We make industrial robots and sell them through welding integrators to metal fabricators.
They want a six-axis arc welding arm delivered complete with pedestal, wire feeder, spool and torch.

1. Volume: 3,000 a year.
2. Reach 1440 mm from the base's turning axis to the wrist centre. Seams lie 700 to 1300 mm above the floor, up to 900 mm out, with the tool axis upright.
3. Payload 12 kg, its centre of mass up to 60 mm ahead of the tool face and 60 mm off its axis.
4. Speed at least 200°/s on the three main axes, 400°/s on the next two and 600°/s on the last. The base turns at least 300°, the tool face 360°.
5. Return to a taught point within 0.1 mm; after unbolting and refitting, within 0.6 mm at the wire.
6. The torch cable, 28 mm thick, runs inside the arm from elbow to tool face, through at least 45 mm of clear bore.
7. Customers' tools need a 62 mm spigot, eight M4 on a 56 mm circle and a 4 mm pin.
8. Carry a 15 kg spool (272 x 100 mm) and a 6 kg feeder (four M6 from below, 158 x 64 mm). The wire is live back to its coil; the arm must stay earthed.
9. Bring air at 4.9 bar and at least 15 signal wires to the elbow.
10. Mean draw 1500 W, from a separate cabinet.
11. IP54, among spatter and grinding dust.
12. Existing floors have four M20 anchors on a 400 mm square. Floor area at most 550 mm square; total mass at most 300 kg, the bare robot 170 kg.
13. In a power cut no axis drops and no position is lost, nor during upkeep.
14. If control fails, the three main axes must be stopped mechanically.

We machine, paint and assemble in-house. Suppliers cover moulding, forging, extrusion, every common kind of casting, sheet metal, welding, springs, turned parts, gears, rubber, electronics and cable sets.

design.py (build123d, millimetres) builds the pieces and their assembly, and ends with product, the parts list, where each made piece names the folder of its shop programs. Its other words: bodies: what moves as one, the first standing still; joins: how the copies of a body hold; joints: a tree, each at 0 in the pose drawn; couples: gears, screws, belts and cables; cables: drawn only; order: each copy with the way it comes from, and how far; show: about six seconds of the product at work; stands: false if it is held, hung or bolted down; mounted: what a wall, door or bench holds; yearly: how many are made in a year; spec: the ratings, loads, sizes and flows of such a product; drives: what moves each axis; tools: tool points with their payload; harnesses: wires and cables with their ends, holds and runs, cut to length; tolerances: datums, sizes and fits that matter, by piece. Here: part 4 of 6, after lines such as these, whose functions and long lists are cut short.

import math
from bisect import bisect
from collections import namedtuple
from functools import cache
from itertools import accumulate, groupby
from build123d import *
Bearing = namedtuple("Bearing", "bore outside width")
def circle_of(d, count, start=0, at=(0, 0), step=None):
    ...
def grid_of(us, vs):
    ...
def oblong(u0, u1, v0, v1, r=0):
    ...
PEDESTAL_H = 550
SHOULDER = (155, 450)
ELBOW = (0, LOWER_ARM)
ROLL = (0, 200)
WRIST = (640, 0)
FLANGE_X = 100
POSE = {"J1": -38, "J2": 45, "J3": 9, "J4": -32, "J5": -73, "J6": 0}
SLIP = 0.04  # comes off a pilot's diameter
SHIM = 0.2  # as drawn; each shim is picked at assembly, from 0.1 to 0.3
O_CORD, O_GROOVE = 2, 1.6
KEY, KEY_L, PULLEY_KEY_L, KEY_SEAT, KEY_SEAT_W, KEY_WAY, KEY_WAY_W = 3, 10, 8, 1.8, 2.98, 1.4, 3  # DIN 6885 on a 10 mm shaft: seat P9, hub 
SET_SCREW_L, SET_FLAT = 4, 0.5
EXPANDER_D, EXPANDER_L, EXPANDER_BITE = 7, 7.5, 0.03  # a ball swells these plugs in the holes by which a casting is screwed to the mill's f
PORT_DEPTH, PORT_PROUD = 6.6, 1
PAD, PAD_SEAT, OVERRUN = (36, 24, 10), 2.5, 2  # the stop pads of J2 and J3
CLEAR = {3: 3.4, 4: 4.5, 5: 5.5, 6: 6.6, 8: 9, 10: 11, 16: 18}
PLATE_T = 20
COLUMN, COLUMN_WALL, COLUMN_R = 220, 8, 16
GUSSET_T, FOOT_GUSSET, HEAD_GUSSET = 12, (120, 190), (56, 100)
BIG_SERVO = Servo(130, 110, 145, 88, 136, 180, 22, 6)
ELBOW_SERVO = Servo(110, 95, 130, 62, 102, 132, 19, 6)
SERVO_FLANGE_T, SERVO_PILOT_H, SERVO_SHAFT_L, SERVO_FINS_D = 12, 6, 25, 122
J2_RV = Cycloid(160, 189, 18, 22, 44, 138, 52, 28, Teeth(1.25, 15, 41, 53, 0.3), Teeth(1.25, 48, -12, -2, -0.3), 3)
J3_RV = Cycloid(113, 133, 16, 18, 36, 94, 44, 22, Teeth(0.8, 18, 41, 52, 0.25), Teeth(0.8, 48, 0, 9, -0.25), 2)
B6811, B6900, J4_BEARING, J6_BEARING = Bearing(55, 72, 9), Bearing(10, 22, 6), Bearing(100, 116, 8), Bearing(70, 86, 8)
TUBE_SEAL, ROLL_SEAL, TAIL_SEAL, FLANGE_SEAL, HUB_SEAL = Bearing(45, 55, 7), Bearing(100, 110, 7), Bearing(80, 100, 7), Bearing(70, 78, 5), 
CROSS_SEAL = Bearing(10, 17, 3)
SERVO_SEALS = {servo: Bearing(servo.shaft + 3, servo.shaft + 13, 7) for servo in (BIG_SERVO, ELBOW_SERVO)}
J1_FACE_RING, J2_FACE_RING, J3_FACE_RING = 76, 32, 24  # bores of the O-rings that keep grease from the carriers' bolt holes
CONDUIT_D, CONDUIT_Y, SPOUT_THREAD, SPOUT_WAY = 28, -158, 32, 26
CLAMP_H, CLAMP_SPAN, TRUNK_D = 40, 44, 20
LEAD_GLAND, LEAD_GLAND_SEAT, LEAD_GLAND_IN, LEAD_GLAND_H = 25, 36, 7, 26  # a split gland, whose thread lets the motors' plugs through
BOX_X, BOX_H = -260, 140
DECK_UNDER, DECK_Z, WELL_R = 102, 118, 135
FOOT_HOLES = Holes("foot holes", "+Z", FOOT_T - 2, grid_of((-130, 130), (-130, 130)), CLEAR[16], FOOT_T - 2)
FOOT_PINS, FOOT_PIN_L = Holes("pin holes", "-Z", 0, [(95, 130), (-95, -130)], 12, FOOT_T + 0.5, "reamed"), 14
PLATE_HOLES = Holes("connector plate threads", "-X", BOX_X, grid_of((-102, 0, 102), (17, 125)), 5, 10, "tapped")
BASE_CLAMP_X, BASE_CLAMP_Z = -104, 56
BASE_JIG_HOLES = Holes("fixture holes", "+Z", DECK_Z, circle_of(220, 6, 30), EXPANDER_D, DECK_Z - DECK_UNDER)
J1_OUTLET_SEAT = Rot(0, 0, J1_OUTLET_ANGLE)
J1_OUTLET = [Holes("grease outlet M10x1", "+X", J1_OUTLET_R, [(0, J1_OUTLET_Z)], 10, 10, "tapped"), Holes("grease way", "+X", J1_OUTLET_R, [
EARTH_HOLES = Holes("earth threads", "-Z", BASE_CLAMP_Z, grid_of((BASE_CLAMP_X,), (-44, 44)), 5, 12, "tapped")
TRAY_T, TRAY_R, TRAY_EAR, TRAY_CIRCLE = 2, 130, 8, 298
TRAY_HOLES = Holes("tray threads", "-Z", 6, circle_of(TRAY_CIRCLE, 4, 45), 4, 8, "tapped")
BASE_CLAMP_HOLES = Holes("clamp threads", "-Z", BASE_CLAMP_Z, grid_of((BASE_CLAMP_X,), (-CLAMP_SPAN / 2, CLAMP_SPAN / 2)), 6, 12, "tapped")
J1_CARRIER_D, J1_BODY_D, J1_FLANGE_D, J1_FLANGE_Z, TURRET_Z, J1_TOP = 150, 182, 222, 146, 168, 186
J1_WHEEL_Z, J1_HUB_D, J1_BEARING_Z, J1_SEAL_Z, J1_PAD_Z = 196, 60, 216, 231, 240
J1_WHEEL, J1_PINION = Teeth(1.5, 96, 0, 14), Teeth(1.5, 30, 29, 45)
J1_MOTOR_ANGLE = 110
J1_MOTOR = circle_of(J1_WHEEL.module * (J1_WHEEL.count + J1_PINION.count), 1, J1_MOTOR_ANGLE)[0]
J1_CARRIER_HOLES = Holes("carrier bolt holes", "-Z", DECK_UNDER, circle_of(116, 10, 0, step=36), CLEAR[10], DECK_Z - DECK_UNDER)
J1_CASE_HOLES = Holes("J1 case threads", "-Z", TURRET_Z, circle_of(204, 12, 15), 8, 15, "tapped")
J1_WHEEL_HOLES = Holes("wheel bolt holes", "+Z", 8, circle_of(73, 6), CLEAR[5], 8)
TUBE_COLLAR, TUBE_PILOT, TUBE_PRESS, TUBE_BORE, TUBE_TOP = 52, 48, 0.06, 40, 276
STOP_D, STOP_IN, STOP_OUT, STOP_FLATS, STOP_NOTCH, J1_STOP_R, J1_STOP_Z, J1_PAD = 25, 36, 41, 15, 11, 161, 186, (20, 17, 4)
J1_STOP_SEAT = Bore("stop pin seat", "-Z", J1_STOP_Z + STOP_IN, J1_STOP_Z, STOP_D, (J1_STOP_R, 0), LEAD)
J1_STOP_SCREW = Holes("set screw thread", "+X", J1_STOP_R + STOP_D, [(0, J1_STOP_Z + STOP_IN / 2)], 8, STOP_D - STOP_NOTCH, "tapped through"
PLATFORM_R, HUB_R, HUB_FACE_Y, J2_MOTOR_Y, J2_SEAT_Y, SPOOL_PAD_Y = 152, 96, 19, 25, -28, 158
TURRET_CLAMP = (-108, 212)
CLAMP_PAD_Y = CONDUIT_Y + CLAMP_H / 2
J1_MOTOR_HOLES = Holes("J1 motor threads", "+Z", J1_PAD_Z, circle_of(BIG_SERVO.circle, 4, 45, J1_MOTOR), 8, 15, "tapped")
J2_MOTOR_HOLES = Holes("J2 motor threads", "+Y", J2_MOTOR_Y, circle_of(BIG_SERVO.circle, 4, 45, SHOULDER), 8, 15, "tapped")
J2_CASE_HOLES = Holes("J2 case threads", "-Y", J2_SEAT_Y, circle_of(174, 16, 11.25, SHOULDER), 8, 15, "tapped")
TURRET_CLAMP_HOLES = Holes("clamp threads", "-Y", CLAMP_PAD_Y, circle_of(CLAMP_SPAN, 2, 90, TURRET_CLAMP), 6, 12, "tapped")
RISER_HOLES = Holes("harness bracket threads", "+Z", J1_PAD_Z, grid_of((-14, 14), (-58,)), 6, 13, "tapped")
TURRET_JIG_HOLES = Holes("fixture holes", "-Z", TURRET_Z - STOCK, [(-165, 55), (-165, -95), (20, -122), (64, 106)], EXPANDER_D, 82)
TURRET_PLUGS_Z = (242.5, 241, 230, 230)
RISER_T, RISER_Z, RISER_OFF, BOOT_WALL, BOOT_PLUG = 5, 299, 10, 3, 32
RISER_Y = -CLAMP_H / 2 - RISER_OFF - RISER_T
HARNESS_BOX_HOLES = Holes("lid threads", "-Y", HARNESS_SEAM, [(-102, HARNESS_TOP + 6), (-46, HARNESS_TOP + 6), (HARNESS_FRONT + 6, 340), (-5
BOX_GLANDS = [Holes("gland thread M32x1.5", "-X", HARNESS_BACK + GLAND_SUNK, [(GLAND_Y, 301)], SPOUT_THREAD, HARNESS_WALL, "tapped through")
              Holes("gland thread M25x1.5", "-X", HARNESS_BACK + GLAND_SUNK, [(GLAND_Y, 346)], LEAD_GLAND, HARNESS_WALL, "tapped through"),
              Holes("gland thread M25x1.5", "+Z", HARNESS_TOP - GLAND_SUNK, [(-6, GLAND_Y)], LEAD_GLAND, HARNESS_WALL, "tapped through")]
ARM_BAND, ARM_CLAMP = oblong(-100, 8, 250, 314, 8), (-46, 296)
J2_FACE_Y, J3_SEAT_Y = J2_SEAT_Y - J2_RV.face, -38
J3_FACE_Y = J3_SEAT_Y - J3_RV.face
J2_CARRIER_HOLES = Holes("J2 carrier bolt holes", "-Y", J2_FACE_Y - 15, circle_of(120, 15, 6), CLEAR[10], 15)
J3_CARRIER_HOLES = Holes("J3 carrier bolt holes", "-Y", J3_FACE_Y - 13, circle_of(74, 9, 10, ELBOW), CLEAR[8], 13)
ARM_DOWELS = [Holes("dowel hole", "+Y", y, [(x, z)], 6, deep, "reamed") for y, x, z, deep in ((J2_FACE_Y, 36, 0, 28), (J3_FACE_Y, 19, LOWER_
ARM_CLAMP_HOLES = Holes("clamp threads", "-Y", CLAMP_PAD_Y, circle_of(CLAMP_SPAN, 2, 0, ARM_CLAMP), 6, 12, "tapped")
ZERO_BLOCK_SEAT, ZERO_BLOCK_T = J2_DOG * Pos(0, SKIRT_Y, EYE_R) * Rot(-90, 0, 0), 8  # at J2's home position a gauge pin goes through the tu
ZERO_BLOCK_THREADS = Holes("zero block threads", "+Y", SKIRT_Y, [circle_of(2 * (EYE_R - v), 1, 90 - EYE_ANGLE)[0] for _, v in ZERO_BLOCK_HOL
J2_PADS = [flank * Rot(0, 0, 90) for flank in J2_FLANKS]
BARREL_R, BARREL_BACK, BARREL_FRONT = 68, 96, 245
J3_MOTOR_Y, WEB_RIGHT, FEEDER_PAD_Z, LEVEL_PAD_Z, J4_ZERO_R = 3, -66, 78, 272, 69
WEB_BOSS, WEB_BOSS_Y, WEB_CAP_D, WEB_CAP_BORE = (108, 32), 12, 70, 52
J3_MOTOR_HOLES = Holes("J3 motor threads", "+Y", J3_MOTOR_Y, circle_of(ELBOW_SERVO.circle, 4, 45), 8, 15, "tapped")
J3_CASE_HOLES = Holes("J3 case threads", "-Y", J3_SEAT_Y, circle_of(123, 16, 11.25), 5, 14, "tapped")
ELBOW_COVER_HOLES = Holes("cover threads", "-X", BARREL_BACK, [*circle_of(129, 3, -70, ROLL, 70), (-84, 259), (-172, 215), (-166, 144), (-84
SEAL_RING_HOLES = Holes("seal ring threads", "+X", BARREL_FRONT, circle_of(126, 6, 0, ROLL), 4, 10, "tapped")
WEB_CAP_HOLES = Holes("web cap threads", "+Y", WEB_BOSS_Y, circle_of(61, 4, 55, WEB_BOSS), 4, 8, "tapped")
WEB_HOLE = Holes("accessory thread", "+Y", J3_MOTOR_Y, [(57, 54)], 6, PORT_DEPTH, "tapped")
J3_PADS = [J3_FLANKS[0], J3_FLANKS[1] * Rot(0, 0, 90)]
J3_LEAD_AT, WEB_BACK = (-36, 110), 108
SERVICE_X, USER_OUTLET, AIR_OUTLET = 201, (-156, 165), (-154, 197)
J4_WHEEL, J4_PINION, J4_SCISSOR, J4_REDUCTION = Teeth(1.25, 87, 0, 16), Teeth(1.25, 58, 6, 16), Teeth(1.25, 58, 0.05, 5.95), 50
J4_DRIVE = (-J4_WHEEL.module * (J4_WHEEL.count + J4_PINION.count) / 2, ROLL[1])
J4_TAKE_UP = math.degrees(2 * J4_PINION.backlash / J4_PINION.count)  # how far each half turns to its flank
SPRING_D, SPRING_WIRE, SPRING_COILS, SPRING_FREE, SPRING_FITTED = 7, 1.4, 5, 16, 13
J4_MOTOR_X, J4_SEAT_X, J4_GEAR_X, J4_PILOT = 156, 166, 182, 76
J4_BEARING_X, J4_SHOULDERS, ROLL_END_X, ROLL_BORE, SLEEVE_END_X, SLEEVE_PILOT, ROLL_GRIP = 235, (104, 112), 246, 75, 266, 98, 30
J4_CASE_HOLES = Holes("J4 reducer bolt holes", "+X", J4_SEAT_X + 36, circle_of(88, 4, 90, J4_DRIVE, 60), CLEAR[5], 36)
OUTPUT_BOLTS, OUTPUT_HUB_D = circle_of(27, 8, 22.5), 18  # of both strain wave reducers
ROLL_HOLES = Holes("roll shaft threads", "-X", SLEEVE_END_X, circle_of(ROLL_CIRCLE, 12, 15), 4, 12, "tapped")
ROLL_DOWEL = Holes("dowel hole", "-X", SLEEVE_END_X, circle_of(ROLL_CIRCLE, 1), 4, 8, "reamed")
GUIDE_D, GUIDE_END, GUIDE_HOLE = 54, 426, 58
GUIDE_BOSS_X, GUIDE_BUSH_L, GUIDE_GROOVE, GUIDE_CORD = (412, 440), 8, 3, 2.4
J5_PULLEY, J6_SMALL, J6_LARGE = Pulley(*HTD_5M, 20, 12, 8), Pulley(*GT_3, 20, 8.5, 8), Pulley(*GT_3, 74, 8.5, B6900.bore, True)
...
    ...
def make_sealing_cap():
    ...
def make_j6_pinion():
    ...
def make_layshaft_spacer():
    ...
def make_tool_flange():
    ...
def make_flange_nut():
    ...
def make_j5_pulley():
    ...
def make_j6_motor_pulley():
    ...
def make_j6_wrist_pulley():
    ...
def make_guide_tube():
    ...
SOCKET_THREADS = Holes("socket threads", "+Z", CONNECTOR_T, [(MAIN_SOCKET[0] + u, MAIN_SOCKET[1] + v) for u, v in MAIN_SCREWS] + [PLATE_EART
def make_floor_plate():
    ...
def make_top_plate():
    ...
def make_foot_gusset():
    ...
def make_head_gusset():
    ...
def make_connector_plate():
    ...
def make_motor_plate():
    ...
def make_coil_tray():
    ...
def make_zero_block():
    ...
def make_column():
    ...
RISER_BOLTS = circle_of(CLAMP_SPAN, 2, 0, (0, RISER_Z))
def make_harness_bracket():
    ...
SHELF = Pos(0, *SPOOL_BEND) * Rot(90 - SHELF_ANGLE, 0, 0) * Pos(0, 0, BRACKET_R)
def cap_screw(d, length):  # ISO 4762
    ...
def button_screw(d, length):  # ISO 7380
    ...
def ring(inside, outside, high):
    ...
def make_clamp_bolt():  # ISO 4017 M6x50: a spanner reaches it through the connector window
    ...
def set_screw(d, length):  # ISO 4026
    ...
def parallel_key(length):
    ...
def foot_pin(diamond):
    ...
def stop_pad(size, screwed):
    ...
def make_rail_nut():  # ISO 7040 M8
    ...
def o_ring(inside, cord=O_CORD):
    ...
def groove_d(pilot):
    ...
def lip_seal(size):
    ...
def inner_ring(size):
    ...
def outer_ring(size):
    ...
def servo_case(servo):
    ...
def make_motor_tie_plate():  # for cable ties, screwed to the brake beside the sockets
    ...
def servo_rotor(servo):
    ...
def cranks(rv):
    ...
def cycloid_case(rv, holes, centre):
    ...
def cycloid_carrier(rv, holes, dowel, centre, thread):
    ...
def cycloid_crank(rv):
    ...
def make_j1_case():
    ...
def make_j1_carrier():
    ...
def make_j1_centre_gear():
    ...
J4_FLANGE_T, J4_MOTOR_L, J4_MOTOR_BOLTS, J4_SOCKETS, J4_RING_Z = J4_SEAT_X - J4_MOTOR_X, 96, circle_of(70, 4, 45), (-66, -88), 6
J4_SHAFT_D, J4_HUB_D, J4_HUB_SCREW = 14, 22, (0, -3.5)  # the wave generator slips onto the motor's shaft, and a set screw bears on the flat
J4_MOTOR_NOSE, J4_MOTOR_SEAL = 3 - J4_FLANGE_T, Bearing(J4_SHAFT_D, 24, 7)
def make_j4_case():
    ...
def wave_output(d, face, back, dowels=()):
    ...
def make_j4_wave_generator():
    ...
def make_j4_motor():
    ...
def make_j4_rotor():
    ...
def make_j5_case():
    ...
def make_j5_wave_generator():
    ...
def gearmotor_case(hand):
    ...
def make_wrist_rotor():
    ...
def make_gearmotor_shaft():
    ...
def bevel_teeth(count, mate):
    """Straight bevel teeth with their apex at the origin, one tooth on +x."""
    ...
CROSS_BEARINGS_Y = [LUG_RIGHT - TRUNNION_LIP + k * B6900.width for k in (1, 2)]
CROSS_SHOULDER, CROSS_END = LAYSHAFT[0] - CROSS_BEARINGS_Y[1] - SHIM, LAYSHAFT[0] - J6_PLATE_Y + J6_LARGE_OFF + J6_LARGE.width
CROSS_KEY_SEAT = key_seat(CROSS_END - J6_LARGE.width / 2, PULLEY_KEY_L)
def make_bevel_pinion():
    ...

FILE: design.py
def make_bevel_wheel():
    with BuildPart() as wheel:
        back = bevel_teeth(BEVEL_WHEEL, BEVEL_PINION)
        turned([(0, back - 0.4), (27, back - 0.4), (27, back + 1.2), (BEVEL_HUB, back + 1.2), (BEVEL_HUB, 20), (13, 20), (13, LAY_BEARINGS_X[0] - SHIM), (0, LAY_BEARINGS_X[0] - SHIM)])
        disc(B6900.bore + 0.02, 0, LAY_BEARINGS_X[0], CUT)
        keyway(B6900.bore, LAY_BEARINGS_X[0])
        rods("X", [(0, BEVEL_SCREW_X)], 3, -BEVEL_HUB, 0, CUT)
    return wheel.part


def belt(drive, small, large, thickness, y, width):
    wheels = [(*drive, pulley_d(small) / 2), (*WRIST, pulley_d(large) / 2)]
    with BuildPart() as loop:  # its teeth aren't drawn
        prism("Y", wrap(grown(wheels, thickness)), y - width / 2, y + width / 2)
        prism("Y", wrap(wheels), y - width / 2, y + width / 2, CUT)
    return loop.part


@cache
def clamp(d):  # two halves that its screws draw onto the harness, drawn as one
    with BuildPart() as block:
        prism("Z", shape(oblong(-30, 30, -11, 11, 5)), 0, CLAMP_H)
        rods("Y", [(0, CLAMP_H / 2)], d, -11, 11, CUT)
        rods("Z", circle_of(CLAMP_SPAN, 2), CLEAR[6], 0, CLAMP_H, CUT)
    return block.part


BOOT_D, BOOT_LAP, BOOT_GRIP, RISER_THREAD = TRUNK_D + 2 * BOOT_WALL, 12, 2.4, CLAMP_H / 2 + 2


def make_riser_clamp():
    with BuildPart() as block:
        prism("Z", shape(oblong(-30, 30, -11, 11, 5)), -RISER_OFF, CLAMP_H)
        rods("Y", [(0, CLAMP_H / 2)], BOOT_D, -11, 11, CUT)
        rods("Z", circle_of(CLAMP_SPAN, 2), CLEAR[6], -RISER_OFF, RISER_THREAD, CUT)
        rods("Z", circle_of(CLAMP_SPAN, 2), 6, RISER_THREAD, CLAMP_H, CUT)
    return block.part


def make_harness_boot():  # clamped on the harness, it turns with the turret; its lip runs on the cable tube and its top plugs the harness box
    with BuildPart() as boot:
        d, low, neck, floor = TUBE_SEAL.bore, TUBE_TOP - BOOT_LAP, RISER_Z - 11, BOOT_HOLE.level
        turned([(d + 2, low), (d + 6, low), (d + 6, TUBE_TOP + 4), (BOOT_D + 4, neck), (BOOT_D, neck), (BOOT_D, neck + 22), (BOOT_PLUG + 6, neck + 22), (BOOT_PLUG + 6, floor), (BOOT_PLUG + 0.4, floor),
                (BOOT_PLUG + 0.4, floor + 3), (BOOT_PLUG - 1, floor + 4.5), (TRUNK_D + 4, floor + 4.5), (TRUNK_D, floor),
                (TRUNK_D, neck - 1), (d + 1, TUBE_TOP + 2.5), (d + 1, low + 5), (d - BOOT_GRIP, low + 3.5), (d - BOOT_GRIP, low + 2.5)])
    return boot.part


def make_elbow_clip():
    with BuildPart() as clip:
        prism("Z", wrap([(0, 0, 4.5), (0, -ELBOW_CLIP_SPAN, LEAD_D / 2 + 1.5)]), 0, LEAD_CLIP_T)
        disc(CLEAR[4], 0, LEAD_CLIP_T, CUT)
        rods("Z", [(0, -ELBOW_CLIP_SPAN)], LEAD_D, 0, LEAD_CLIP_T, CUT)
    return clip.part


def make_forearm_clip():
    reach = FOREARM_CLIP_HOLE.level
    with BuildPart() as clip:
        prism("X", shape([(-5, 0), (6.5, 0), (6.5, -reach - 3), (10, -reach - 3), (10, 3), (-5, 3)]), -LEAD_CLIP_T / 2, LEAD_CLIP_T / 2)
        rods("X", [(LEAD_CLIP_SPAN, -reach)], LEAD_D + 3, -LEAD_CLIP_T / 2, LEAD_CLIP_T / 2)
        rods("X", [(LEAD_CLIP_SPAN, -reach)], LEAD_D, -LEAD_CLIP_T / 2, LEAD_CLIP_T / 2, CUT)
        disc(CLEAR[4], 0, 3, CUT)
    return clip.part


@cache
def fitting(thread, inside, flats, high, way, barrel=0):
    """A screwed fitting: thread down from z = 0, hexagon and body above."""
    barrel = barrel or flats - 1
    with BuildPart() as part:
        disc(thread, -inside, 0)
        nut(flats, 0, 5)
        turned([(0, 5), (barrel, 5), (barrel, high - 2), (barrel - 2, high), (0, high)])
        disc(way, -inside, high, CUT)
    return part.part


PIPE_D, PIPE_PITCH = 16.662, 1.337  # 3/8 inch pipe thread, ISO 228


def make_air_union():
    with BuildPart() as union:
        add(fitting(20, 12, 24, 18, 8))
        disc(PIPE_D, 7, 18, CUT)
    return union.part


@cache
def back_nut(thread, flats):
    with BuildPart() as part:
        nut(flats, 0, 4)
        disc(thread, 0, 4, CUT)
    return part.part


def make_conduit_gland():
    with BuildPart() as gland:
        add(fitting(SPOUT_THREAD, 10, 36, 30, SPOUT_WAY))
        disc(CONDUIT_D, 6, 30, CUT)
    return gland.part


def make_lead_gland():  # its halves close round a motor's two leads; the insert's two holes are drawn as one
    with BuildPart() as gland:
        add(fitting(LEAD_GLAND, LEAD_GLAND_IN, 30, LEAD_GLAND_H, 7.5))
        nut(30, 5, 14)
        disc(7.5, 5, 14, CUT)
    return gland.part


INSERT, INSERT_BACK, MODULE_W = oblong(-40.5, 40.5, -17, 17, 2), 10, 14.6


def make_main_socket():
    with BuildPart() as socket:
        prism("Z", shape(oblong(-56.5, 56.5, -21.5, 21.5, 4)), 0, 5)
        prism("Z", shape(oblong(-46.5, 46.5, -21.5, 21.5, 5)), 5, 29)
        rods("Y", grid_of((-32, 32), (17,)), 7, -26, 26)  # latch studs
        prism("Z", shape(INSERT), 0, 29, CUT)
        rods("Z", MAIN_SCREWS, CLEAR[4], 0, 5, CUT)
    return socket.part


def make_main_insert():  # a metal frame, whose earth pins make first and break last, with three power modules and one for signals
    with BuildPart() as insert:
        prism("Z", shape(INSERT), -INSERT_BACK, 24)
        a, b, c, d = [MODULE_W * (k - 1.5) for k in range(4)]
        for x in (a, b, c, d):
            prism("Z", shape(oblong(x - 6.6, x + 6.6, -15, 15, 1)), 12, 24, CUT)
        rods("Z", grid_of((a, b), (-10, 0, 10)), 4, 12, 21)
        rods("Z", grid_of((a - 4, a + 4, b - 4, b + 4), (-5, 5)) + grid_of((c - 3, c + 3), (-12.5, -7.5, -2.5, 2.5, 7.5, 12.5)), 1.6, 12, 21)
        rods("Z", grid_of([d + 3 * (k - 1.5) for k in range(4)], [3.2 * (k - 4) for k in range(9)]), 1, 12, 21)
        rods("Z", grid_of((-35, 35), (0,)), 4, 24, 28)
    return insert.part


# The torch is drawn along +z from the wrist centre
SENSOR_START, TORCH_THREAD, TORCH_STEM, TORCH_BACK, TORCH_SHOULDER = FLANGE_X + ADAPTER_T, 42, 32, SENSOR_END - 15, SENSOR_END + 4


def make_shock_sensor():
    with BuildPart() as sensor:
        turned([*shaft((41.9, SENSOR_START - 3, SENSOR_START), (TORCH_D, SENSOR_START, 166), (72, 166, 170), (TORCH_D, 170, 196), (68, 196, 204), (74, 204, 220), (68, 220, SENSOR_END)),
                (TORCH_THREAD, SENSOR_END), (TORCH_THREAD, SENSOR_END - 18), (36, SENSOR_END - 18), (36, SENSOR_START + 13), (CONDUIT_D, SENSOR_START + 13), (CONDUIT_D, SENSOR_START - 3)])
        rods("Z", SENSOR_HOLES.points, 10, SENSOR_START + 9, SENSOR_END, CUT)
        rods("Z", SENSOR_HOLES.points, CLEAR[4], SENSOR_START, SENSOR_END, CUT)
    return sensor.part


def make_torch_insulator():  # moulded on the torch's live body, it parts it from the shock sensor and the arm
    with BuildPart() as bush:
        turned([*shaft((TORCH_THREAD, TORCH_BACK, SENSOR_END), (58, SENSOR_END, TORCH_SHOULDER)), (TORCH_STEM, TORCH_SHOULDER), (TORCH_STEM, TORCH_BACK)])
    return bush.part


def make_torch_body():
    with BuildPart() as body_:
        turned([*shaft((TORCH_STEM, TORCH_BACK, TORCH_SHOULDER), (58, TORCH_SHOULDER, 262), (40, 262, 318), (58, 318, 332)), (5, 332), (5, TORCH_BACK)])
        nut(48, 268, 312)
        disc(5, 268, 312, CUT)
    return body_.part


def make_torch_holder():
    with BuildPart() as holder:
        turned([(16, 332), (68, 332), (68, 350, 2), (54, 354), (54, 396, 3), (36, 408), (24, 440), (16, 440)])
        rods("Z", circle_of(57, 10), 6, 362, 400, CUT)
    return holder.part


NECK_END = Pos(NECK_R, 0, NECK_START) * Rot(0, NECK_BEND, 0) * Pos(-NECK_R, 0, 36)
NOZZLE_L, STICK_OUT = 64, 15


def make_torch_neck():
    with BuildPart() as neck:
        with BuildLine(Plane.XZ):
            run = Line((0, 332), (0, NECK_START))
            arc = JernArc(run @ 1, run % 1, NECK_R, -NECK_BEND)
            Line(arc @ 1, arc @ 1 + (arc % 1) * 48)
        with BuildSketch(Plane.XY.offset(332)):
            Circle(8)
            Circle(3, mode=CUT)
        sweep()
    return neck.part


def make_gas_nozzle():
    with BuildPart() as nozzle:
        turned([(16, 0), (20, 0), (20, NOZZLE_L - 18), (16, NOZZLE_L), (13, NOZZLE_L), (16, NOZZLE_L - 18)])
    return nozzle.part


def make_contact_tip():
    with BuildPart() as tip:
        turned([(0, 4), (6, 4), (6, 12), (11, 12), (11, 34), (8, 34), (8, NOZZLE_L - 8), (4, NOZZLE_L - 1), (WIRE_D, NOZZLE_L - 1), (WIRE_D, NOZZLE_L + STICK_OUT), (0, NOZZLE_L + STICK_OUT)])
    return tip.part


def feeder_block(inset):
    (back, front), (right, left), (low, high) = FEEDER_X, FEEDER_Y, FEEDER_Z
    with BuildPart() as block:
        prism("X", wrap(grown(circles([(right, low, 7), (left, low, 7), (left, high - 32, 8), (left - 26, high, 8), (right + 8, high, 7), (right, high - 10, 7)]), -inset)), back, front)
        prism("Y", wrap(grown(circles([(back, low, 7), (front, low, 7), (front, high + 1, 7), (back + 22, high + 1, 12), (back, high - 26, 12)]), -inset)), right, left, KEEP)
    return block.part


LID_ZONE = [(FEEDER_Y[1] - 6, FEEDER_Z[0] - 1), (70, FEEDER_Z[0] - 1), (70, 320), (-12, 320), (-12, 290), (16, 284), (FEEDER_Y[1] - 6, 250)]
FEEDER_INLET_X, POWER_PIN_X, POWER_CLAMP_X, FEED_PLATE_Y = -516, 40, -40, -7
FEEDER_POWER, FEEDER_CONTROL, FEEDER_GAS = (-42, 166), (-44, 232), (-44, 200)
WATER_NIPPLES, NIPPLE_L = [Plane((x, 13, 205), z_dir=(-0.7, 0.55, -0.45)).location for x in (14, 0)], 22


def make_feeder_case():
    with BuildPart() as case:
        add(feeder_block(0))
        prism("X", shape(LID_ZONE), FEEDER_X[0] - 1, FEEDER_X[1] + 1, CUT)
        add(feeder_block(3))
        prism("Y", shape(oblong(FEEDER_X[0] + 14, FEEDER_X[1] - 14, FEEDER_Z[0] + 12, 262, 6)), -12, FEEDER_Y[1], CUT)
        prism("Z", shape(oblong(FEEDER_X[0] + 6, FEEDER_X[1] - 6, -54, 44, 5)), RAIL_Z + INSULATOR_T, FEEDER_Z[0] + 1)
        rods("Z", FEEDER_BOLTS, 6, RAIL_Z + INSULATOR_T, RAIL_Z + INSULATOR_T + 16, CUT)
        for x in (-248, -130):  # lid hinges
            prism("X", shape(oblong(-28, -12, FEEDER_Z[1] - 2, FEEDER_Z[1] + 7, 3)), x - 18, x + 18)
        turned([(0, FEEDER_X[1] - 1), (46, FEEDER_X[1] - 1), (46, -62, 2), (34, -60), (34, -22), (38, -20), (38, POWER_PIN_X, 3), (0, POWER_PIN_X)], seat("+X", 0, ROLL))  # torch connector
        prism("Y", shape([(FEEDER_X[0] + 4, 262), (-322, 262), (-362, 236), (-412, 222, 14), (-412, 180, 14), (-346, 172, 12), (-340, 226), (-316, 246), (FEEDER_X[0] + 4, 246)]), -22, -9)  # wire straightener
        rods("Y", [(-358, 214), (-378, 186), (-396, 214)], 26, -9, 10)
        prism("X", shape(oblong(-12, 10, 190, 210, 3)), -418, -408)
        for at, d in ((FEEDER_POWER, 28), (FEEDER_CONTROL, 22), (FEEDER_GAS, 13)):
            rods("X", [at], d, FEEDER_X[0] - 10, FEEDER_X[0] + 4)
        for place in WATER_NIPPLES:
            turned([(0, 0), (8, 0), (8, NIPPLE_L), (0, NIPPLE_L)], place)
        prism("Y", shape(oblong(-262, -126, 166, 256, 8)), -12, FEED_PLATE_Y)
        prism("Y", shape(oblong(-202, -186, 192, 250, 3)), FEED_PLATE_Y, 36)
        rods("Z", grid_of((-256, -132), (0,)), 15, 208, 256)  # pressure adjusters
        rods("Y", [FEEDER_LATCH], 14, FEED_PLATE_Y, FEEDER_Y[1] - 3)
        rods("Y", [FEEDER_LATCH], 6, FEEDER_Y[1] - 18, FEEDER_Y[1], CUT)
        rods("Y", FEED_ROLLS, 8, FEED_PLATE_Y - 12, FEED_PLATE_Y, CUT)
        rods("Y", [(POWER_CLAMP_X, ROLL[1])], 8, 3, 17, CUT)
        rods("X", [ROLL], 11, FEEDER_X[0], FEEDER_X[0] + 10, CUT)
        rods("X", [ROLL], 10, -418, -408, CUT)
    return case.part


def make_feeder_power_clamp():  # its bolt locks the torch's plug in the connector
    with BuildPart() as block:
        prism("Y", shape(oblong(POWER_CLAMP_X - 13, POWER_CLAMP_X + 13, ROLL[1] - 10, ROLL[1] + 10, 2)), 12, 22)
        rods("X", [ROLL], 34, POWER_CLAMP_X - 14, POWER_CLAMP_X + 14, CUT)
        prism("Y", shape(circle_of(14, 6, 0, (POWER_CLAMP_X, ROLL[1]))), 22, 27)
        rods("Y", [(POWER_CLAMP_X, ROLL[1])], 8, 6, 22)
    return block.part


def make_feeder_lid():
    with BuildPart() as lid:
        add(feeder_block(0))
        prism("X", shape(LID_ZONE), FEEDER_X[0] - 1, FEEDER_X[1] + 1, KEEP)
        add(feeder_block(3), mode=CUT)
        prism("Y", shape(FEEDER_WINDOW), 40, 60, CUT)
        rods("Y", [FEEDER_LATCH], CLEAR[6], 40, 60, CUT)
    return lid.part


def make_feeder_window():
    with BuildPart() as pane:
        prism("Y", shape(FEEDER_WINDOW), FEEDER_Y[1] - 3, FEEDER_Y[1] - 0.5)
    return pane.part


def make_feed_roll():
    with BuildPart() as roll:
        turned([(0, -10), (8, -10), (8, 0), (31, 0), (31, 15), (28, 15), (28, 41, 2), (14, 43), (14, 51, 2), (0, 51)])
    return roll.part


def make_feeder_latch():
    with BuildPart() as latch:
        add(star_knob(30, 14, 4))
        disc(6, -16, 0)
    return latch.part


def make_feeder_inlet():
    with BuildPart() as inlet:
        turned([(0, FEEDER_INLET_X), (12, FEEDER_INLET_X), (18, -508), (18, -486), (13, -484), (13, -452), (16, -450), (16, -426), (14, -424), (14, -418), (10, -418), (10, -409), (0, -409)], seat("+X", 0, ROLL))
    return inlet.part


def star_knob(d, high, lobes, thread=0):
    with BuildPart() as knob:
        turned([(0, 0), (d, 0), (d, high, 2), (0.55 * d, high), (0.5 * d, high - 3), (0, high - 3)])
        rods("Z", circle_of(1.16 * d, lobes), 2.7 * d / lobes, 3, high, CUT)
        if thread:
            disc(thread, 0, high - 6, CUT)
    return knob.part


# The spool set is drawn along +z from the spool arm
SPOOL_START, SPOOL_RECESS = 14, 16


def make_spool_hub():
    with BuildPart() as hub:
        top = SPOOL_START + SPOOL_W - SPOOL_RECESS
        turned([(0, 0), (84, 0), (84, 9), (70, 9), (70, SPOOL_START), (51.6, SPOOL_START), (51.6, top - 1), (40, top - 1), (40, top + 12), (0, top + 12)])
        rods("Z", SPOOL_BOLTS, 6, 0, SPOOL_START, CUT)
    return hub.part


def make_spool():
    with BuildPart() as spool:  # 52 mm hub hole, as on EN ISO 544 spools
        turned([(52, 0), (SPOOL_D, 0), (SPOOL_D, 5), (150, 5), (150, SPOOL_W - 6), (SPOOL_D, SPOOL_W - 6), (SPOOL_D, SPOOL_W), (SPOOL_D - 8, SPOOL_W), (SPOOL_D - 8, SPOOL_W - 3), (142, SPOOL_W - 3),
                (142, SPOOL_W), (136, SPOOL_W), (134, SPOOL_W - SPOOL_RECESS), (52, SPOOL_W - SPOOL_RECESS)])
        with BuildSketch(Plane.XY.offset(SPOOL_W - 3)):
            with PolarLocations(101.5, 24):
                Rectangle(64, 2)
        extrude(amount=2.5)
    return spool.part


def make_spool_cover():
    with BuildPart() as guard:
        turned([(70, 9), (SPOOL_COVER_D, 9, 10), (SPOOL_COVER_D + 4, SPOOL_START + SPOOL_W), (SPOOL_COVER_D, SPOOL_START + SPOOL_W), (SPOOL_COVER_D - 4, 11, 8), (70, 11)])
        prism("Y", shape(oblong(-70, 10, 36, 130, 8)), -170, -120, CUT)  # the wire's way out
    return guard.part


def make_liner_bush():
    with BuildPart() as bush:
        disc(LINER_BUSH_FLANGE, 0, LINER_BUSH_T)
        disc(LINER_BUSH_D, 0.3 - BRACKET_T / 2, 0)
        disc(16.2, -BRACKET_T, LINER_BUSH_T, CUT)
    return bush.part


BASE = Pos(0, 0, PEDESTAL_H) * Rot(0, 0, -90)
TURRET = BASE * Rot(0, 0, POSE["J1"])
LOWER = TURRET * Pos(point("Y", 0, SHOULDER)) * Rot(0, POSE["J2"], 0)
UPPER = LOWER * Pos(point("Y", 0, ELBOW)) * Rot(0, -POSE["J3"], 0)
FOREARM = UPPER * Pos(point("X", 0, ROLL)) * Rot(POSE["J4"], 0, 0)
HAND = FOREARM * Pos(point("Y", 0, WRIST)) * Rot(0, -POSE["J5"], 0)
NOSE = HAND * seat("+X", 0)
TOOL = NOSE * Rot(0, 0, POSE["J6"])

# Seats of the drives; gears are turned so that a tooth faces a gap
J1_MOTOR_SEAT = TURRET * seat("+Z", J1_PAD_Z, J1_MOTOR)
J1_ROTOR = J1_MOTOR_SEAT * Rot(0, 0, J1_MOTOR_ANGLE + 180 / J1_PINION.count)
J1_INPUT = TURRET * Rot(0, 0, J1_MOTOR_ANGLE)
J2_MOTOR_SEAT, J3_MOTOR_SEAT = TURRET * seat("+Y", J2_MOTOR_Y, SHOULDER), UPPER * seat("+Y", J3_MOTOR_Y, turn=90)
J2_ROTOR, J3_ROTOR = LOWER * seat("+Y", J2_MOTOR_Y), LOWER * seat("+Y", J3_MOTOR_Y, ELBOW)
J2_CASE, J3_CASE = TURRET * seat("-Y", J2_SEAT_Y, SHOULDER), UPPER * seat("-Y", J3_SEAT_Y)
J2_CARRIER, J3_CARRIER = LOWER * seat("-Y", J2_SEAT_Y), LOWER * seat("-Y", J3_SEAT_Y, ELBOW)
J2_CRANKS, J3_CRANKS = [[carrier * Pos(*at) * Rot(0, 0, 360 * k / rv.planets * (1 + rv.sun.count / rv.planet.count) + 180 + 180 / rv.planet.count) for k, at in enumerate(cranks(rv))]
                        for carrier, rv in ((J2_CARRIER, J2_RV), (J3_CARRIER, J3_RV))]
BARREL, ROLLING = UPPER * seat("+X", 0, ROLL), FOREARM * seat("+X", 0)
J4_SEAT = UPPER * seat("+X", J4_SEAT_X, J4_DRIVE)
J4_OUTPUT = J4_SEAT * Rot(0, 0, -POSE["J4"] * J4_WHEEL.count / J4_PINION.count + J4_TAKE_UP)
J4_GEAR = J4_OUTPUT * Pos(0, 0, J4_GEAR_X - J4_SEAT_X)
J4_SPRINGS = [J4_GEAR * Rot(0, 0, -J4_TAKE_UP) * place * Pos(0, SPRING_FITTED / 2, 0) * Rot(90, 0, 0) for place in SPRING_PLACES]
J5_SEAT, PIVOT = FOREARM * seat("+Y", J5_SEAT_Y, WRIST), HAND * seat("-Y", LUG_RIGHT)
GEARMOTORS = [FOREARM * seat("+Y", J5_PLATE_Y, J5_DRIVE), FOREARM * seat("-Y", J6_PLATE_Y, J6_DRIVE)]
LAY, CROSS = HAND * seat("+X", 0, LAYSHAFT), HAND * seat("-Y", LAYSHAFT[0], turn=180 / BEVEL_PINION)
FLIP = Rot(180, 0, 0)
J5_PULLEYS = [GEARMOTORS[0] * Pos(0, 0, PULLEY_OFF), FOREARM * seat("+Y", J5_PLATE_Y + PULLEY_OFF + J5_PULLEY.width, WRIST) * FLIP]
J6_PULLEYS = [GEARMOTORS[1] * Pos(0, 0, J6_SMALL_OFF), CROSS * Pos(0, 0, CROSS_END) * FLIP]
SET_SCREWS = [place * seat("+X", size.bore / 2 + (KEY - KEY_SEAT if size.keyed else -SET_FLAT) + SET_SCREW_L, (0, size.width / 2))
              for place, size in zip(J5_PULLEYS + J6_PULLEYS, (J5_PULLEY, J5_PULLEY, J6_SMALL, J6_LARGE))]
SET_SCREWS += [LAY * seat("-X", -BEVEL_HUB / 2, (0, BEVEL_SCREW_X)), J4_SEAT * seat("+X", J4_SHAFT_D / 2 - SET_FLAT + SET_SCREW_L, J4_HUB_SCREW)]
KEYS = [frame * seat(slot.way, slot.floor, (0, sum(z for _, z in slot.ends) / 2)) for frame, slot in ((LAY, BEVEL_KEY_SEAT), (CROSS, CROSS_KEY_SEAT))]
WRIST_BEARINGS = [HAND * seat("-Y", y) for y in CROSS_BEARINGS_Y] + [LAY * Pos(0, 0, x) for x in LAY_BEARINGS_X]
PANEL = BASE * seat("+X", BOX_X - CONNECTOR_T)
SPOOL, NECK = TURRET * seat("+Y", SPOOL_PAD_Y + BRACKET_T, SPOOL_AT), TOOL * Rot(0, 0, NECK_TURN)
COUPLING = TURRET * SHELF * Pos(*LINER_AT, BRACKET_T + LINER_BUSH_T)
LINER_BUSHES = [COUPLING * seat("+Z", -LINER_BUSH_T), COUPLING * seat("-Z", -LINER_BUSH_T - BRACKET_T)]
STOP_PIN, RISER_CLAMP = TURRET * seat("-Z", J1_STOP_Z, J1_STOP_SEAT.at), TURRET * seat("+Y", -CLAMP_H / 2, (0, RISER_Z))
BOX_SPOUT = TURRET * places(BOX_GLANDS[0])[0]
LEAD_GLANDS = {"J3": UPPER * seat("-X", WEB_BACK + 2, J3_LEAD_AT), "J1": TURRET * places(BOX_GLANDS[1])[0], "J2": TURRET * places(BOX_GLANDS[2])[0]}
PIN_PADS = [STOP_PIN * seat(way, side * STOP_FLATS / 2, (0, STOP_OUT - J1_PAD[1] / 2 - 1)) for way, side in (("+Y", 1), ("-Y", -1))]
PADS = [frame * pad for frame, pads in ((LOWER, J2_PADS), (UPPER, J3_PADS)) for pad in pads]
EXPANDERS = [BASE * Pos(*at, DECK_Z - 3 - EXPANDER_L) for at in BASE_JIG_HOLES.points] + [TURRET * Pos(*at, z - EXPANDER_L) for at, z in zip(TURRET_JIG_HOLES.points, TURRET_PLUGS_Z)]
SMALL_PLUGS = [frame * places(port, PORT_PROUD)[0] for frame, ports in ((UPPER, [*J4_GREASE, WEB_HOLE]), (HAND, J6_GREASE)) for port in ports]
DRAIN_PLUG = BASE * J1_OUTLET_SEAT * places(J1_OUTLET[0])[0]
PLUGS = [frame * place for frame, ports in ((TURRET, J1_GREASE), (TURRET, J2_GREASE), (LOWER, ARM_GREASE[0]), (LOWER, ARM_GREASE[1]), (UPPER, J3_GREASE)) for place in places(ports)]

FOOT_PIN_SEATS = [BASE * seat("+Z", 0, (x, y), math.degrees(math.atan2(y, x))) for x, y in FOOT_PINS.points]
SIDES = [Rot(0, 0, 90 * k) * Pos(COLUMN / 2, 0, 0) for k in range(4)]
J1_OIL_SEAL, J2_OIL_SEAL, J3_OIL_SEAL = Bearing(J1_CARRIER_D, 166, 8), *[Bearing(rv.carrier, rv.carrier + 12, 8) for rv in (J2_RV, J3_RV)]


def up(z):
    return Pos(0, 0, z)


def make_grease_plug():  # DIN 908 M10x1
    with BuildPart() as plug:
        turned([(0, -8), (10, -8), (10, 0), (14, 0), (14, 3), (0, 3)])
        nut(5, -2, 3, CUT)
    return plug.part


if __name__ == "__main__":
    foot_gusset, head_gusset, big_servo, motor_plate, j5_pulley = make_foot_gusset(), make_head_gusset(), servo_case(BIG_SERVO), make_motor_plate(), make_j5_pulley()
    j2_crank, j3_crank, grease_plug, rail_nut = cycloid_crank(J2_RV), cycloid_crank(J3_RV), make_grease_plug(), make_rail_nut()
    pin_pad, lug_pad, scissor_spring = stop_pad(J1_PAD, False), stop_pad(PAD, True), make_scissor_spring()
    liner_bush, lead_gland, conduit_gland = make_liner_bush(), make_lead_gland(), make_conduit_gland()
    wrist_rotor, gearmotor_shaft, feed_roll, clamp_bolt = make_wrist_rotor(), make_gearmotor_shaft(), make_feed_roll(), make_clamp_bolt()
    assembly = Compound(children=[
        Location() * make_floor_plate(),  # Floor plate-1
        up(PLATE_T) * make_column(),  # Column-1
        BASE * up(-PLATE_T) * make_top_plate(),  # Top plate-1
        *[side * Pos(0, GUSSET_T / 2, PLATE_T) * Rot(90, 0, 0) * foot_gusset for side in SIDES],  # Foot gusset
        *[side * Pos(0, -GUSSET_T / 2, PEDESTAL_H - PLATE_T) * Rot(-90, 0, 0) * head_gusset for side in SIDES],  # Head gusset
        FOOT_PIN_SEATS[0] * foot_pin(False),  # Round foot pin-1
        FOOT_PIN_SEATS[1] * foot_pin(True),  # Diamond foot pin-1
        *[BASE * p * ring(17, 30, 3) for p in places(FOOT_HOLES)],  # Foot washer
        *[BASE * p * cap_screw(16, 40) for p in places(FOOT_HOLES, 3)],  # Foot bolt

        BASE * make_base(),  # Base-1
        *[place * ring(0, EXPANDER_D + EXPANDER_BITE, EXPANDER_L) for place in EXPANDERS],  # Expander plug
        DRAIN_PLUG * set_screw(10, 8),  # Drain plug-1
        BASE * up(DECK_Z - O_GROOVE / 2) * o_ring(J1_FACE_RING),  # J1 carrier O-ring-1
        BASE * make_j1_carrier(),  # J1 reducer carrier-1
        *[BASE * p * cap_screw(10, 30) for p in places(J1_CARRIER_HOLES)],  # J1 carrier screw
        BASE * make_cable_tube(),  # Cable tube-1
        BASE * seat("-Z", BASE_CLAMP_Z, (BASE_CLAMP_X, 0), 90) * clamp(TRUNK_D),  # Harness clamp-1
        *[BASE * p * clamp_bolt for p in places(BASE_CLAMP_HOLES, CLAMP_H)],  # Clamp bolt
        *[BASE * p * ring(5.3, 10, 0.6) for p in places(EARTH_HOLES, 0.8)],  # Earth lock washer
        *[BASE * p * cap_screw(5, 12) for p in places(EARTH_HOLES, 1.4)],  # Earth screw
        BASE * up(TRAY_HOLES.level - TRAY_T) * make_coil_tray(),  # Coil tray-1
        *[BASE * p * button_screw(4, 8) for p in places(TRAY_HOLES, TRAY_T)],  # Tray screw with thread lock
        PANEL * make_connector_plate(),  # Connector plate-1
        *[BASE * p * cap_screw(5, 12) for p in places(PLATE_HOLES, CONNECTOR_T)],  # Connector plate screw
        PANEL * seat("-Z", 0, MAIN_SOCKET) * make_main_socket(),  # Main socket-1
        PANEL * seat("-Z", 0, MAIN_SOCKET) * make_main_insert(),  # Main insert-1
        *[PANEL * seat("-Z", -5, at) * cap_screw(4, 10) for at in SOCKET_THREADS.points[:4]],  # Socket screw
        PANEL * seat("-Z", 0, USER_SOCKET) * fitting(20, 9, 24, 22, 14),  # User socket-1
        PANEL * seat("-Z", 0, AIR_INLET) * make_air_union(),  # Air union-1
        *[PANEL * seat("+Z", CONNECTOR_T, at) * back_nut(20, 24) for at in (USER_SOCKET, AIR_INLET)],  # Back nut
        PANEL * Pos(*PLATE_EARTH, CONNECTOR_T + 0.8) * ring(4.3, 8, 0.5),  # Bond lock washer-1
        PANEL * Pos(*PLATE_EARTH, CONNECTOR_T + 1.3) * cap_screw(4, 6),  # Bond screw-1

        TURRET * make_turret(),  # Turret-1
        TURRET * make_j1_case(),  # J1 reducer case-1
        TURRET * up(DECK_Z + 8) * lip_seal(J1_OIL_SEAL),  # J1 oil seal-1
        TURRET * up((TURRET_Z + J1_TOP) / 2) * o_ring(groove_d(J1_BODY_D)),  # J1 case O-ring-1
        *[TURRET * p * cap_screw(8, 35) for p in places(J1_CASE_HOLES, TURRET_Z - J1_FLANGE_Z)],  # J1 case screw
        J1_INPUT * make_j1_centre_gear(),  # J1 centre gear-1
        J1_INPUT * up(J1_WHEEL_Z) * make_j1_wheel(),  # J1 wheel-1
        *[J1_INPUT * up(J1_WHEEL_Z) * p * cap_screw(5, 16) for p in places(J1_WHEEL_HOLES)],  # J1 wheel screw with thread lock
        TURRET * up(J1_BEARING_Z) * inner_ring(B6811),  # Bearing 6811 inner-1
        TURRET * up(J1_BEARING_Z) * outer_ring(B6811),  # Bearing 6811 outer-1
        TURRET * up(J1_SEAL_Z + TUBE_SEAL.width) * FLIP * lip_seal(TUBE_SEAL),  # Tube seal-1
        J1_MOTOR_SEAT * big_servo,  # Main motor-1
        J1_ROTOR * servo_rotor(BIG_SERVO),  # Main rotor-1
        J1_ROTOR * FLIP * make_j1_pinion(),  # J1 pinion-1
        J1_ROTOR * FLIP * up(J1_PINION.end - 6) * cap_screw(5, 25),  # J1 pinion screw with thread lock-1
        *[place * up(-SERVO_PILOT_H / 2) * o_ring(groove_d(BIG_SERVO.pilot)) for place in (J1_MOTOR_SEAT, J2_MOTOR_SEAT)],  # Main motor O-ring
        *[place * up(SERVO_SEALS[BIG_SERVO].width - SERVO_PILOT_H) * FLIP * lip_seal(SERVO_SEALS[BIG_SERVO]) for place in (J1_MOTOR_SEAT, J2_MOTOR_SEAT)],  # Main shaft seal
        *[TURRET * p * cap_screw(8, 25) for holes in (J1_MOTOR_HOLES, J2_MOTOR_HOLES) for p in places(holes, SERVO_FLANGE_T)],  # Motor screw
        STOP_PIN * make_stop_pin(),  # Stop pin-1
        TURRET * places(J1_STOP_SCREW, 10 - J1_STOP_SCREW.depth)[0] * set_screw(8, 10),  # Stop pin screw with thread lock-1
        *[place * pin_pad for place in PIN_PADS],  # Pin pad
        *[place * lug_pad for place in PADS],  # Stop pad
        *[place * up(PAD_SEAT) * button_screw(5, 12) for place in PADS],  # Pad screw with thread lock
        *[place * grease_plug for place in PLUGS],  # Grease plug
        *[place * set_screw(6, 6) for place in SMALL_PLUGS],  # Port screw
        TURRET * make_harness_bracket(),  # Harness bracket-1
        *[TURRET * p * cap_screw(6, 16) for p in places(RISER_HOLES, RISER_T)],  # Harness bracket screw with thread lock
        TURRET * make_harness_boot(),  # Harness boot-1
        TURRET * make_harness_box(),  # Harness box-1
        *[TURRET * p * cap_screw(4, 12) for p in places(HARNESS_BOX_HOLES, RISER_T)],  # Harness box screw
        RISER_CLAMP * make_riser_clamp(),  # Riser clamp-1
        *[TURRET * seat("-Y", RISER_Y, at) * cap_screw(6, 50) for at in RISER_BOLTS],  # Riser clamp screw
        TURRET * seat("-Y", CLAMP_PAD_Y, TURRET_CLAMP, 90) * clamp(CONDUIT_D),  # Conduit clamp-1
        *[TURRET * p * cap_screw(6, 50) for p in places(TURRET_CLAMP_HOLES, CLAMP_H)],  # Clamp screw

        J2_MOTOR_SEAT * big_servo,  # Main motor-2
        J2_ROTOR * servo_rotor(BIG_SERVO),  # Main rotor-2
        J2_ROTOR * FLIP * make_j2_pinion(),  # J2 pinion-1
        J2_ROTOR * FLIP * up(J2_RV.sun.end) * cap_screw(5, 40),  # Pinion screw with thread lock-1
        J2_CASE * cycloid_case(J2_RV, J2_CASE_HOLES, SHOULDER),  # J2 reducer case-1
        J2_CASE * up(J2_RV.case_end) * FLIP * lip_seal(J2_OIL_SEAL),  # J2 oil seal-1
        J2_CASE * up(-J2_RV.spigot / 2) * o_ring(groove_d(J2_RV.body)),  # J2 case O-ring-1
        *[TURRET * p * cap_screw(8, 35) for p in places(J2_CASE_HOLES, J2_RV.flange_t)],  # J2 case screw
        J2_CARRIER * cycloid_carrier(J2_RV, J2_CARRIER_HOLES, ARM_DOWELS[0], (0, 0), 10),  # J2 reducer carrier-1
        *[place * j2_crank for place in J2_CRANKS],  # J2 crank gear
        LOWER * make_lower_arm(),  # Lower arm-1
        LOWER * seat("+Y", J2_FACE_Y - O_GROOVE / 2) * o_ring(J2_FACE_RING),  # J2 carrier O-ring-1
        LOWER * seat("+Y", J3_FACE_Y - O_GROOVE / 2, ELBOW) * o_ring(J3_FACE_RING),  # J3 carrier O-ring-1
        *[LOWER * places(hole, -16)[0] * ring(0, hole.d, 24) for hole in ARM_DOWELS],  # Arm dowel
        LOWER * ZERO_BLOCK_SEAT * make_zero_block(),  # Zero block-1
        *[LOWER * p * cap_screw(4, 16) for p in places(ZERO_BLOCK_THREADS, ZERO_BLOCK_T)],  # Zero block screw with thread lock
        *[LOWER * p * ring(10.5, 20, 2) for p in places(J2_CARRIER_HOLES)],  # J2 carrier washer
        *[LOWER * p * cap_screw(10, 35) for p in places(J2_CARRIER_HOLES, 2)],  # J2 carrier screw
        LOWER * seat("-Y", CLAMP_PAD_Y, ARM_CLAMP) * clamp(CONDUIT_D),  # Conduit clamp-2
        *[LOWER * p * cap_screw(6, 50) for p in places(ARM_CLAMP_HOLES, CLAMP_H)],  # Clamp screw

        J3_CARRIER * cycloid_carrier(J3_RV, J3_CARRIER_HOLES, ARM_DOWELS[1], ELBOW, 8),  # J3 reducer carrier-1
        *[place * j3_crank for place in J3_CRANKS],  # J3 crank gear
        *[LOWER * p * ring(8.4, 16, 1.6) for p in places(J3_CARRIER_HOLES)],  # J3 carrier washer
        *[LOWER * p * cap_screw(8, 30) for p in places(J3_CARRIER_HOLES, 1.6)],  # J3 carrier screw
        UPPER * make_elbow_housing(),  # Elbow housing-1
        J3_CASE * cycloid_case(J3_RV, J3_CASE_HOLES, (0, 0)),  # J3 reducer case-1
        J3_CASE * up(J3_RV.case_end) * FLIP * lip_seal(J3_OIL_SEAL),  # J3 oil seal-1
        J3_CASE * up(-J3_RV.spigot / 2) * o_ring(groove_d(J3_RV.body)),  # J3 case O-ring-1
        *[UPPER * p * cap_screw(5, 30) for p in places(J3_CASE_HOLES, J3_RV.flange_t)],  # J3 case screw
        J3_MOTOR_SEAT * servo_case(ELBOW_SERVO),  # J3 motor-1
        J3_MOTOR_SEAT * make_motor_tie_plate(),  # J3 motor tie plate-1
        J3_MOTOR_SEAT * up(SERVO_SEALS[ELBOW_SERVO].width - SERVO_PILOT_H) * FLIP * lip_seal(SERVO_SEALS[ELBOW_SERVO]),  # J3 shaft seal-1
        J3_MOTOR_SEAT * up(-SERVO_PILOT_H / 2) * o_ring(groove_d(ELBOW_SERVO.pilot)),  # J3 motor O-ring-1
        *[UPPER * p * cap_screw(8, 25) for p in places(J3_MOTOR_HOLES, SERVO_FLANGE_T)],  # Motor screw
        J3_ROTOR * servo_rotor(ELBOW_SERVO),  # J3 rotor-1
        J3_ROTOR * FLIP * make_j3_pinion(),  # J3 pinion-1
        J3_ROTOR * FLIP * up(J3_RV.sun.end) * cap_screw(5, 40),  # Pinion screw with thread lock-2
        UPPER * seat("+Y", WEB_BOSS_Y, WEB_BOSS) * make_web_cap(),  # Web cap-1
        *[UPPER * p * cap_screw(4, 10) for p in places(WEB_CAP_HOLES, 3)],  # Web cap screw
        *[place * lead_gland for place in LEAD_GLANDS.values()],  # Lead gland
        *[place * conduit_gland for place in (UPPER * SPOUT_SEAT, BOX_SPOUT)],  # Conduit gland
        UPPER * seat("+X", SERVICE_X, USER_OUTLET) * fitting(20, 9, 24, 22, 14),  # User socket-2
        UPPER * seat("+X", SERVICE_X, AIR_OUTLET) * make_air_union(),  # Air union-2
        UPPER * places(ELBOW_CLIP_HOLE)[0] * Rot(0, 0, 180) * make_elbow_clip(),  # Elbow clip-1
        UPPER * places(ELBOW_CLIP_HOLE, LEAD_CLIP_T)[0] * cap_screw(4, 16),  # Elbow clip screw with thread lock-1
        UPPER * make_elbow_cover(),  # Elbow cover-1
        *[UPPER * p * cap_screw(4, 10) for p in places(ELBOW_COVER_HOLES, COVER_LAND)],  # Elbow cover screw
        BARREL * up(GUIDE_SEAT.top) * make_guide_tube(),  # Guide tube-1

        J4_SEAT * make_j4_case(),  # J4 reducer case-1
        J4_SEAT * up(J4_RING_Z) * o_ring(groove_d(J4_PILOT)),  # J4 case O-ring-1
        J4_SEAT * make_j4_wave_generator(),  # J4 wave generator-1
        J4_OUTPUT * wave_output(49.94, J4_GEAR_X - J4_SEAT_X, 4),  # J4 reducer output-1
        *[UPPER * p * cap_screw(5, 45) for p in places(J4_CASE_HOLES)],  # J4 case screw
        J4_SEAT * make_j4_motor(),  # J4 motor-1
        J4_SEAT * up(J4_MOTOR_NOSE - J4_MOTOR_SEAL.width) * lip_seal(J4_MOTOR_SEAL),  # J4 shaft seal-1
        J4_SEAT * make_j4_rotor(),  # J4 rotor-1
        *[J4_SEAT * seat("-Z", -J4_FLANGE_T - 6, at) * cap_screw(4, 12) for at in J4_MOTOR_BOLTS],  # J4 motor screw
        J4_GEAR * make_j4_pinion(),  # J4 pinion-1
        J4_GEAR * Rot(0, 0, -2 * J4_TAKE_UP) * make_j4_scissor_gear(),  # J4 scissor gear-1
        *[place * scissor_spring for place in J4_SPRINGS],  # Scissor spring
        *[J4_GEAR * p * cap_screw(4, 20) for p in places(J4_PINION_HOLES)],  # J4 pinion screw with thread lock
        ROLLING * up(J4_GEAR_X) * make_roll_shaft(),  # Roll shaft-1
        BARREL * up(J4_SEAT_X + 1) * lip_seal(TAIL_SEAL),  # Tail seal-1
        ROLLING * up(J4_BEARING_X) * inner_ring(J4_BEARING),  # Roll bearing inner-1
        BARREL * up(J4_BEARING_X) * outer_ring(J4_BEARING),  # Roll bearing outer-1
        ROLLING * up(ROLL_SHIM_X) * ring(J4_BEARING.bore + 0.1, J4_SHOULDERS[0], SHIM),  # Sleeve shim-1
        ROLLING * make_seal_sleeve(),  # Seal sleeve-1
        ROLLING * Pos(*ROLL_DOWEL.points[0], ROLL_END_X - 6) * ring(0, ROLL_DOWEL.d, 32),  # Roll dowel-1
        BARREL * up(ROLL_SHIM_X) * ring(111, J4_BEARING.outside - 0.1, SHIM),  # Roll shim-1
        BARREL * up(BARREL_FRONT) * make_seal_ring(),  # Seal ring-1
        BARREL * up(BARREL_FRONT + SEAL_RING_LIP) * FLIP * lip_seal(ROLL_SEAL),  # Roll seal-1
        *[UPPER * p * cap_screw(4, 16) for p in places(SEAL_RING_HOLES, SEAL_RING_T - 6)],  # Seal ring screw
        FOREARM * make_forearm(),  # Forearm-1
        *[FOREARM * p * cap_screw(4, 40) for p in places(ROLL_HOLES, ROLL_GRIP)],  # Roll shaft screw
        ROLLING * up(GUIDE_BOSS_X[0]) * ring(GUIDE_D + 0.2, GUIDE_HOLE - 0.1, GUIDE_BUSH_L),  # Guide bush-1
        ROLLING * up(GUIDE_LIP_X - GUIDE_GROOVE / 2) * o_ring(GUIDE_D, GUIDE_CORD),  # Guide O-ring-1
        FOREARM * places(FOREARM_CLIP_HOLE)[0] * make_forearm_clip(),  # Forearm clip-1
        FOREARM * places(FOREARM_CLIP_HOLE, 3)[0] * cap_screw(4, 10),  # Forearm clip screw with thread lock-1
        FOREARM * make_left_cover(),  # Left cover-1
        FOREARM * make_right_cover(),  # Right cover-1
        *[FOREARM * p * cap_screw(4, 10) for holes in (LEFT_COVER_HOLES, RIGHT_COVER_HOLES) for p in places(holes, COVER_LAND)],  # Cheek cover screw

        GEARMOTORS[0] * gearmotor_case(-1),  # J5 motor-1
        GEARMOTORS[0] * wrist_rotor,  # J5 rotor-1
        GEARMOTORS[0] * gearmotor_shaft,  # J5 drive shaft-1
        GEARMOTORS[1] * gearmotor_case(1),  # J6 motor-1
        GEARMOTORS[1] * wrist_rotor,  # J6 rotor-1
        GEARMOTORS[1] * gearmotor_shaft,  # J6 drive shaft-1
        *[place * motor_plate for place in GEARMOTORS],  # Motor plate
        *[place * Pos(*at, MOTOR_PLATE_T) * button_screw(3, 8) for place in GEARMOTORS for at in HEAD_BOLTS],  # Gearmotor screw with thread lock
        *[FOREARM * p * ring(4.3, 9, 0.8) for holes in (J5_PLATE_HOLES, J6_PLATE_HOLES) for p in places(holes, MOTOR_PLATE_T)],  # Motor plate washer
        *[FOREARM * p * cap_screw(4, 10) for holes in (J5_PLATE_HOLES, J6_PLATE_HOLES) for p in places(holes, MOTOR_PLATE_T + 0.8)],  # Motor plate screw with thread lock
        *[place * j5_pulley for place in J5_PULLEYS],  # J5 pulley
        J6_PULLEYS[0] * make_j6_motor_pulley(),  # J6 motor pulley-1
        J6_PULLEYS[1] * make_j6_wrist_pulley(),  # J6 wrist pulley-1
        *[place * set_screw(3, SET_SCREW_L) for place in SET_SCREWS],  # Set screw with thread lock
        KEYS[0] * parallel_key(KEY_L),  # Key-1
        KEYS[1] * parallel_key(PULLEY_KEY_L),  # Pulley key-1
        FOREARM * belt(J5_DRIVE, J5_PULLEY, J5_PULLEY, 1.7, J5_PLATE_Y + PULLEY_OFF + J5_PULLEY.width / 2, 9),  # J5 belt-1
        FOREARM * belt(J6_DRIVE, J6_SMALL, J6_LARGE, 1.2, J6_PLATE_Y - (J6_SMALL_OFF + J6_LARGE_OFF + J6_SMALL.width) / 2, 6),  # J6 belt-1
        J5_SEAT * make_j5_case(),  # J5 reducer case-1
        *[J5_SEAT * Pos(*at, 6) * set_screw(5, 4) for at in J5_GREASE],  # J5 grease plug
        J5_SEAT * make_j5_wave_generator(),  # J5 wave generator-1
        HAND * seat("+Y", J5_SEAT_Y) * wave_output(J5_OUTPUT_D - SLIP, J5_OUTPUT_Y - J5_SEAT_Y, -8, J5_DOWEL.points),  # J5 reducer output-1
        *[FOREARM * p * cap_screw(3, 10) for p in places(J5_CASE_HOLES, 4)],  # J5 case screw

        HAND * make_wrist_body(),  # Wrist body-1

        HAND * places(J5_DOWEL, -J5_DOWEL.depth)[0] * ring(0, J5_DOWEL.d, 10),  # J5 dowel-1
        *[HAND * seat("-Y", J5_OUTPUT_Y - J5_OUTPUT_HOLES.depth, at) * ring(4.3, 9, 0.8) for at in OUTPUT_BOLTS],  # J5 output washer
        *[HAND * seat("-Y", J5_OUTPUT_Y - J5_OUTPUT_HOLES.depth - 0.8, at) * cap_screw(4, 16) for at in OUTPUT_BOLTS],  # J5 output screw with thread lock
        PIVOT * make_trunnion(),  # Trunnion-1
        *[HAND * p * cap_screw(3, 12) for p in places(TRUNNION_HOLES, 6)],  # Trunnion screw with thread lock
        PIVOT * up(TRUNNION_JOURNAL - B6811.width) * inner_ring(B6811),  # Bearing 6811 inner-2
        PIVOT * up(TRUNNION_JOURNAL - B6811.width) * outer_ring(B6811),  # Bearing 6811 outer-2
        PIVOT * up(TRUNNION_END) * FLIP * lip_seal(CROSS_SEAL),  # Cross shaft seal-1
        HAND * seat("-Y", SEALING_CAP_Y) * make_sealing_cap(),  # Sealing cap-1
        CROSS * make_bevel_pinion(),  # Bevel pinion-1
        *[place * ring(10.05, 16, SHIM) for place in (LAY * up(LAY_BEARINGS_X[0] - SHIM), CROSS * up(CROSS_SHOULDER))],  # Bevel shim
        *[place * inner_ring(B6900) for place in WRIST_BEARINGS],  # Bearing 6900 inner
        *[place * outer_ring(B6900) for place in WRIST_BEARINGS],  # Bearing 6900 outer
        LAY * make_bevel_wheel(),  # Bevel wheel-1
        LAY * make_j6_pinion(),  # J6 pinion-1
        LAY * make_layshaft_spacer(),  # Layshaft spacer-1
        NOSE * up(J6_WHEEL.start - 2 - HUB_SEAL.width - 1) * lip_seal(HUB_SEAL),  # Hub seal-1
        TOOL * make_tool_flange(),  # Tool flange-1
        TOOL * up(J6_BEARING_X) * inner_ring(J6_BEARING),  # Flange bearing inner-1
        NOSE * up(J6_BEARING_X) * outer_ring(J6_BEARING),  # Flange bearing outer-1
        TOOL * make_flange_nut(),  # Flange nut-1
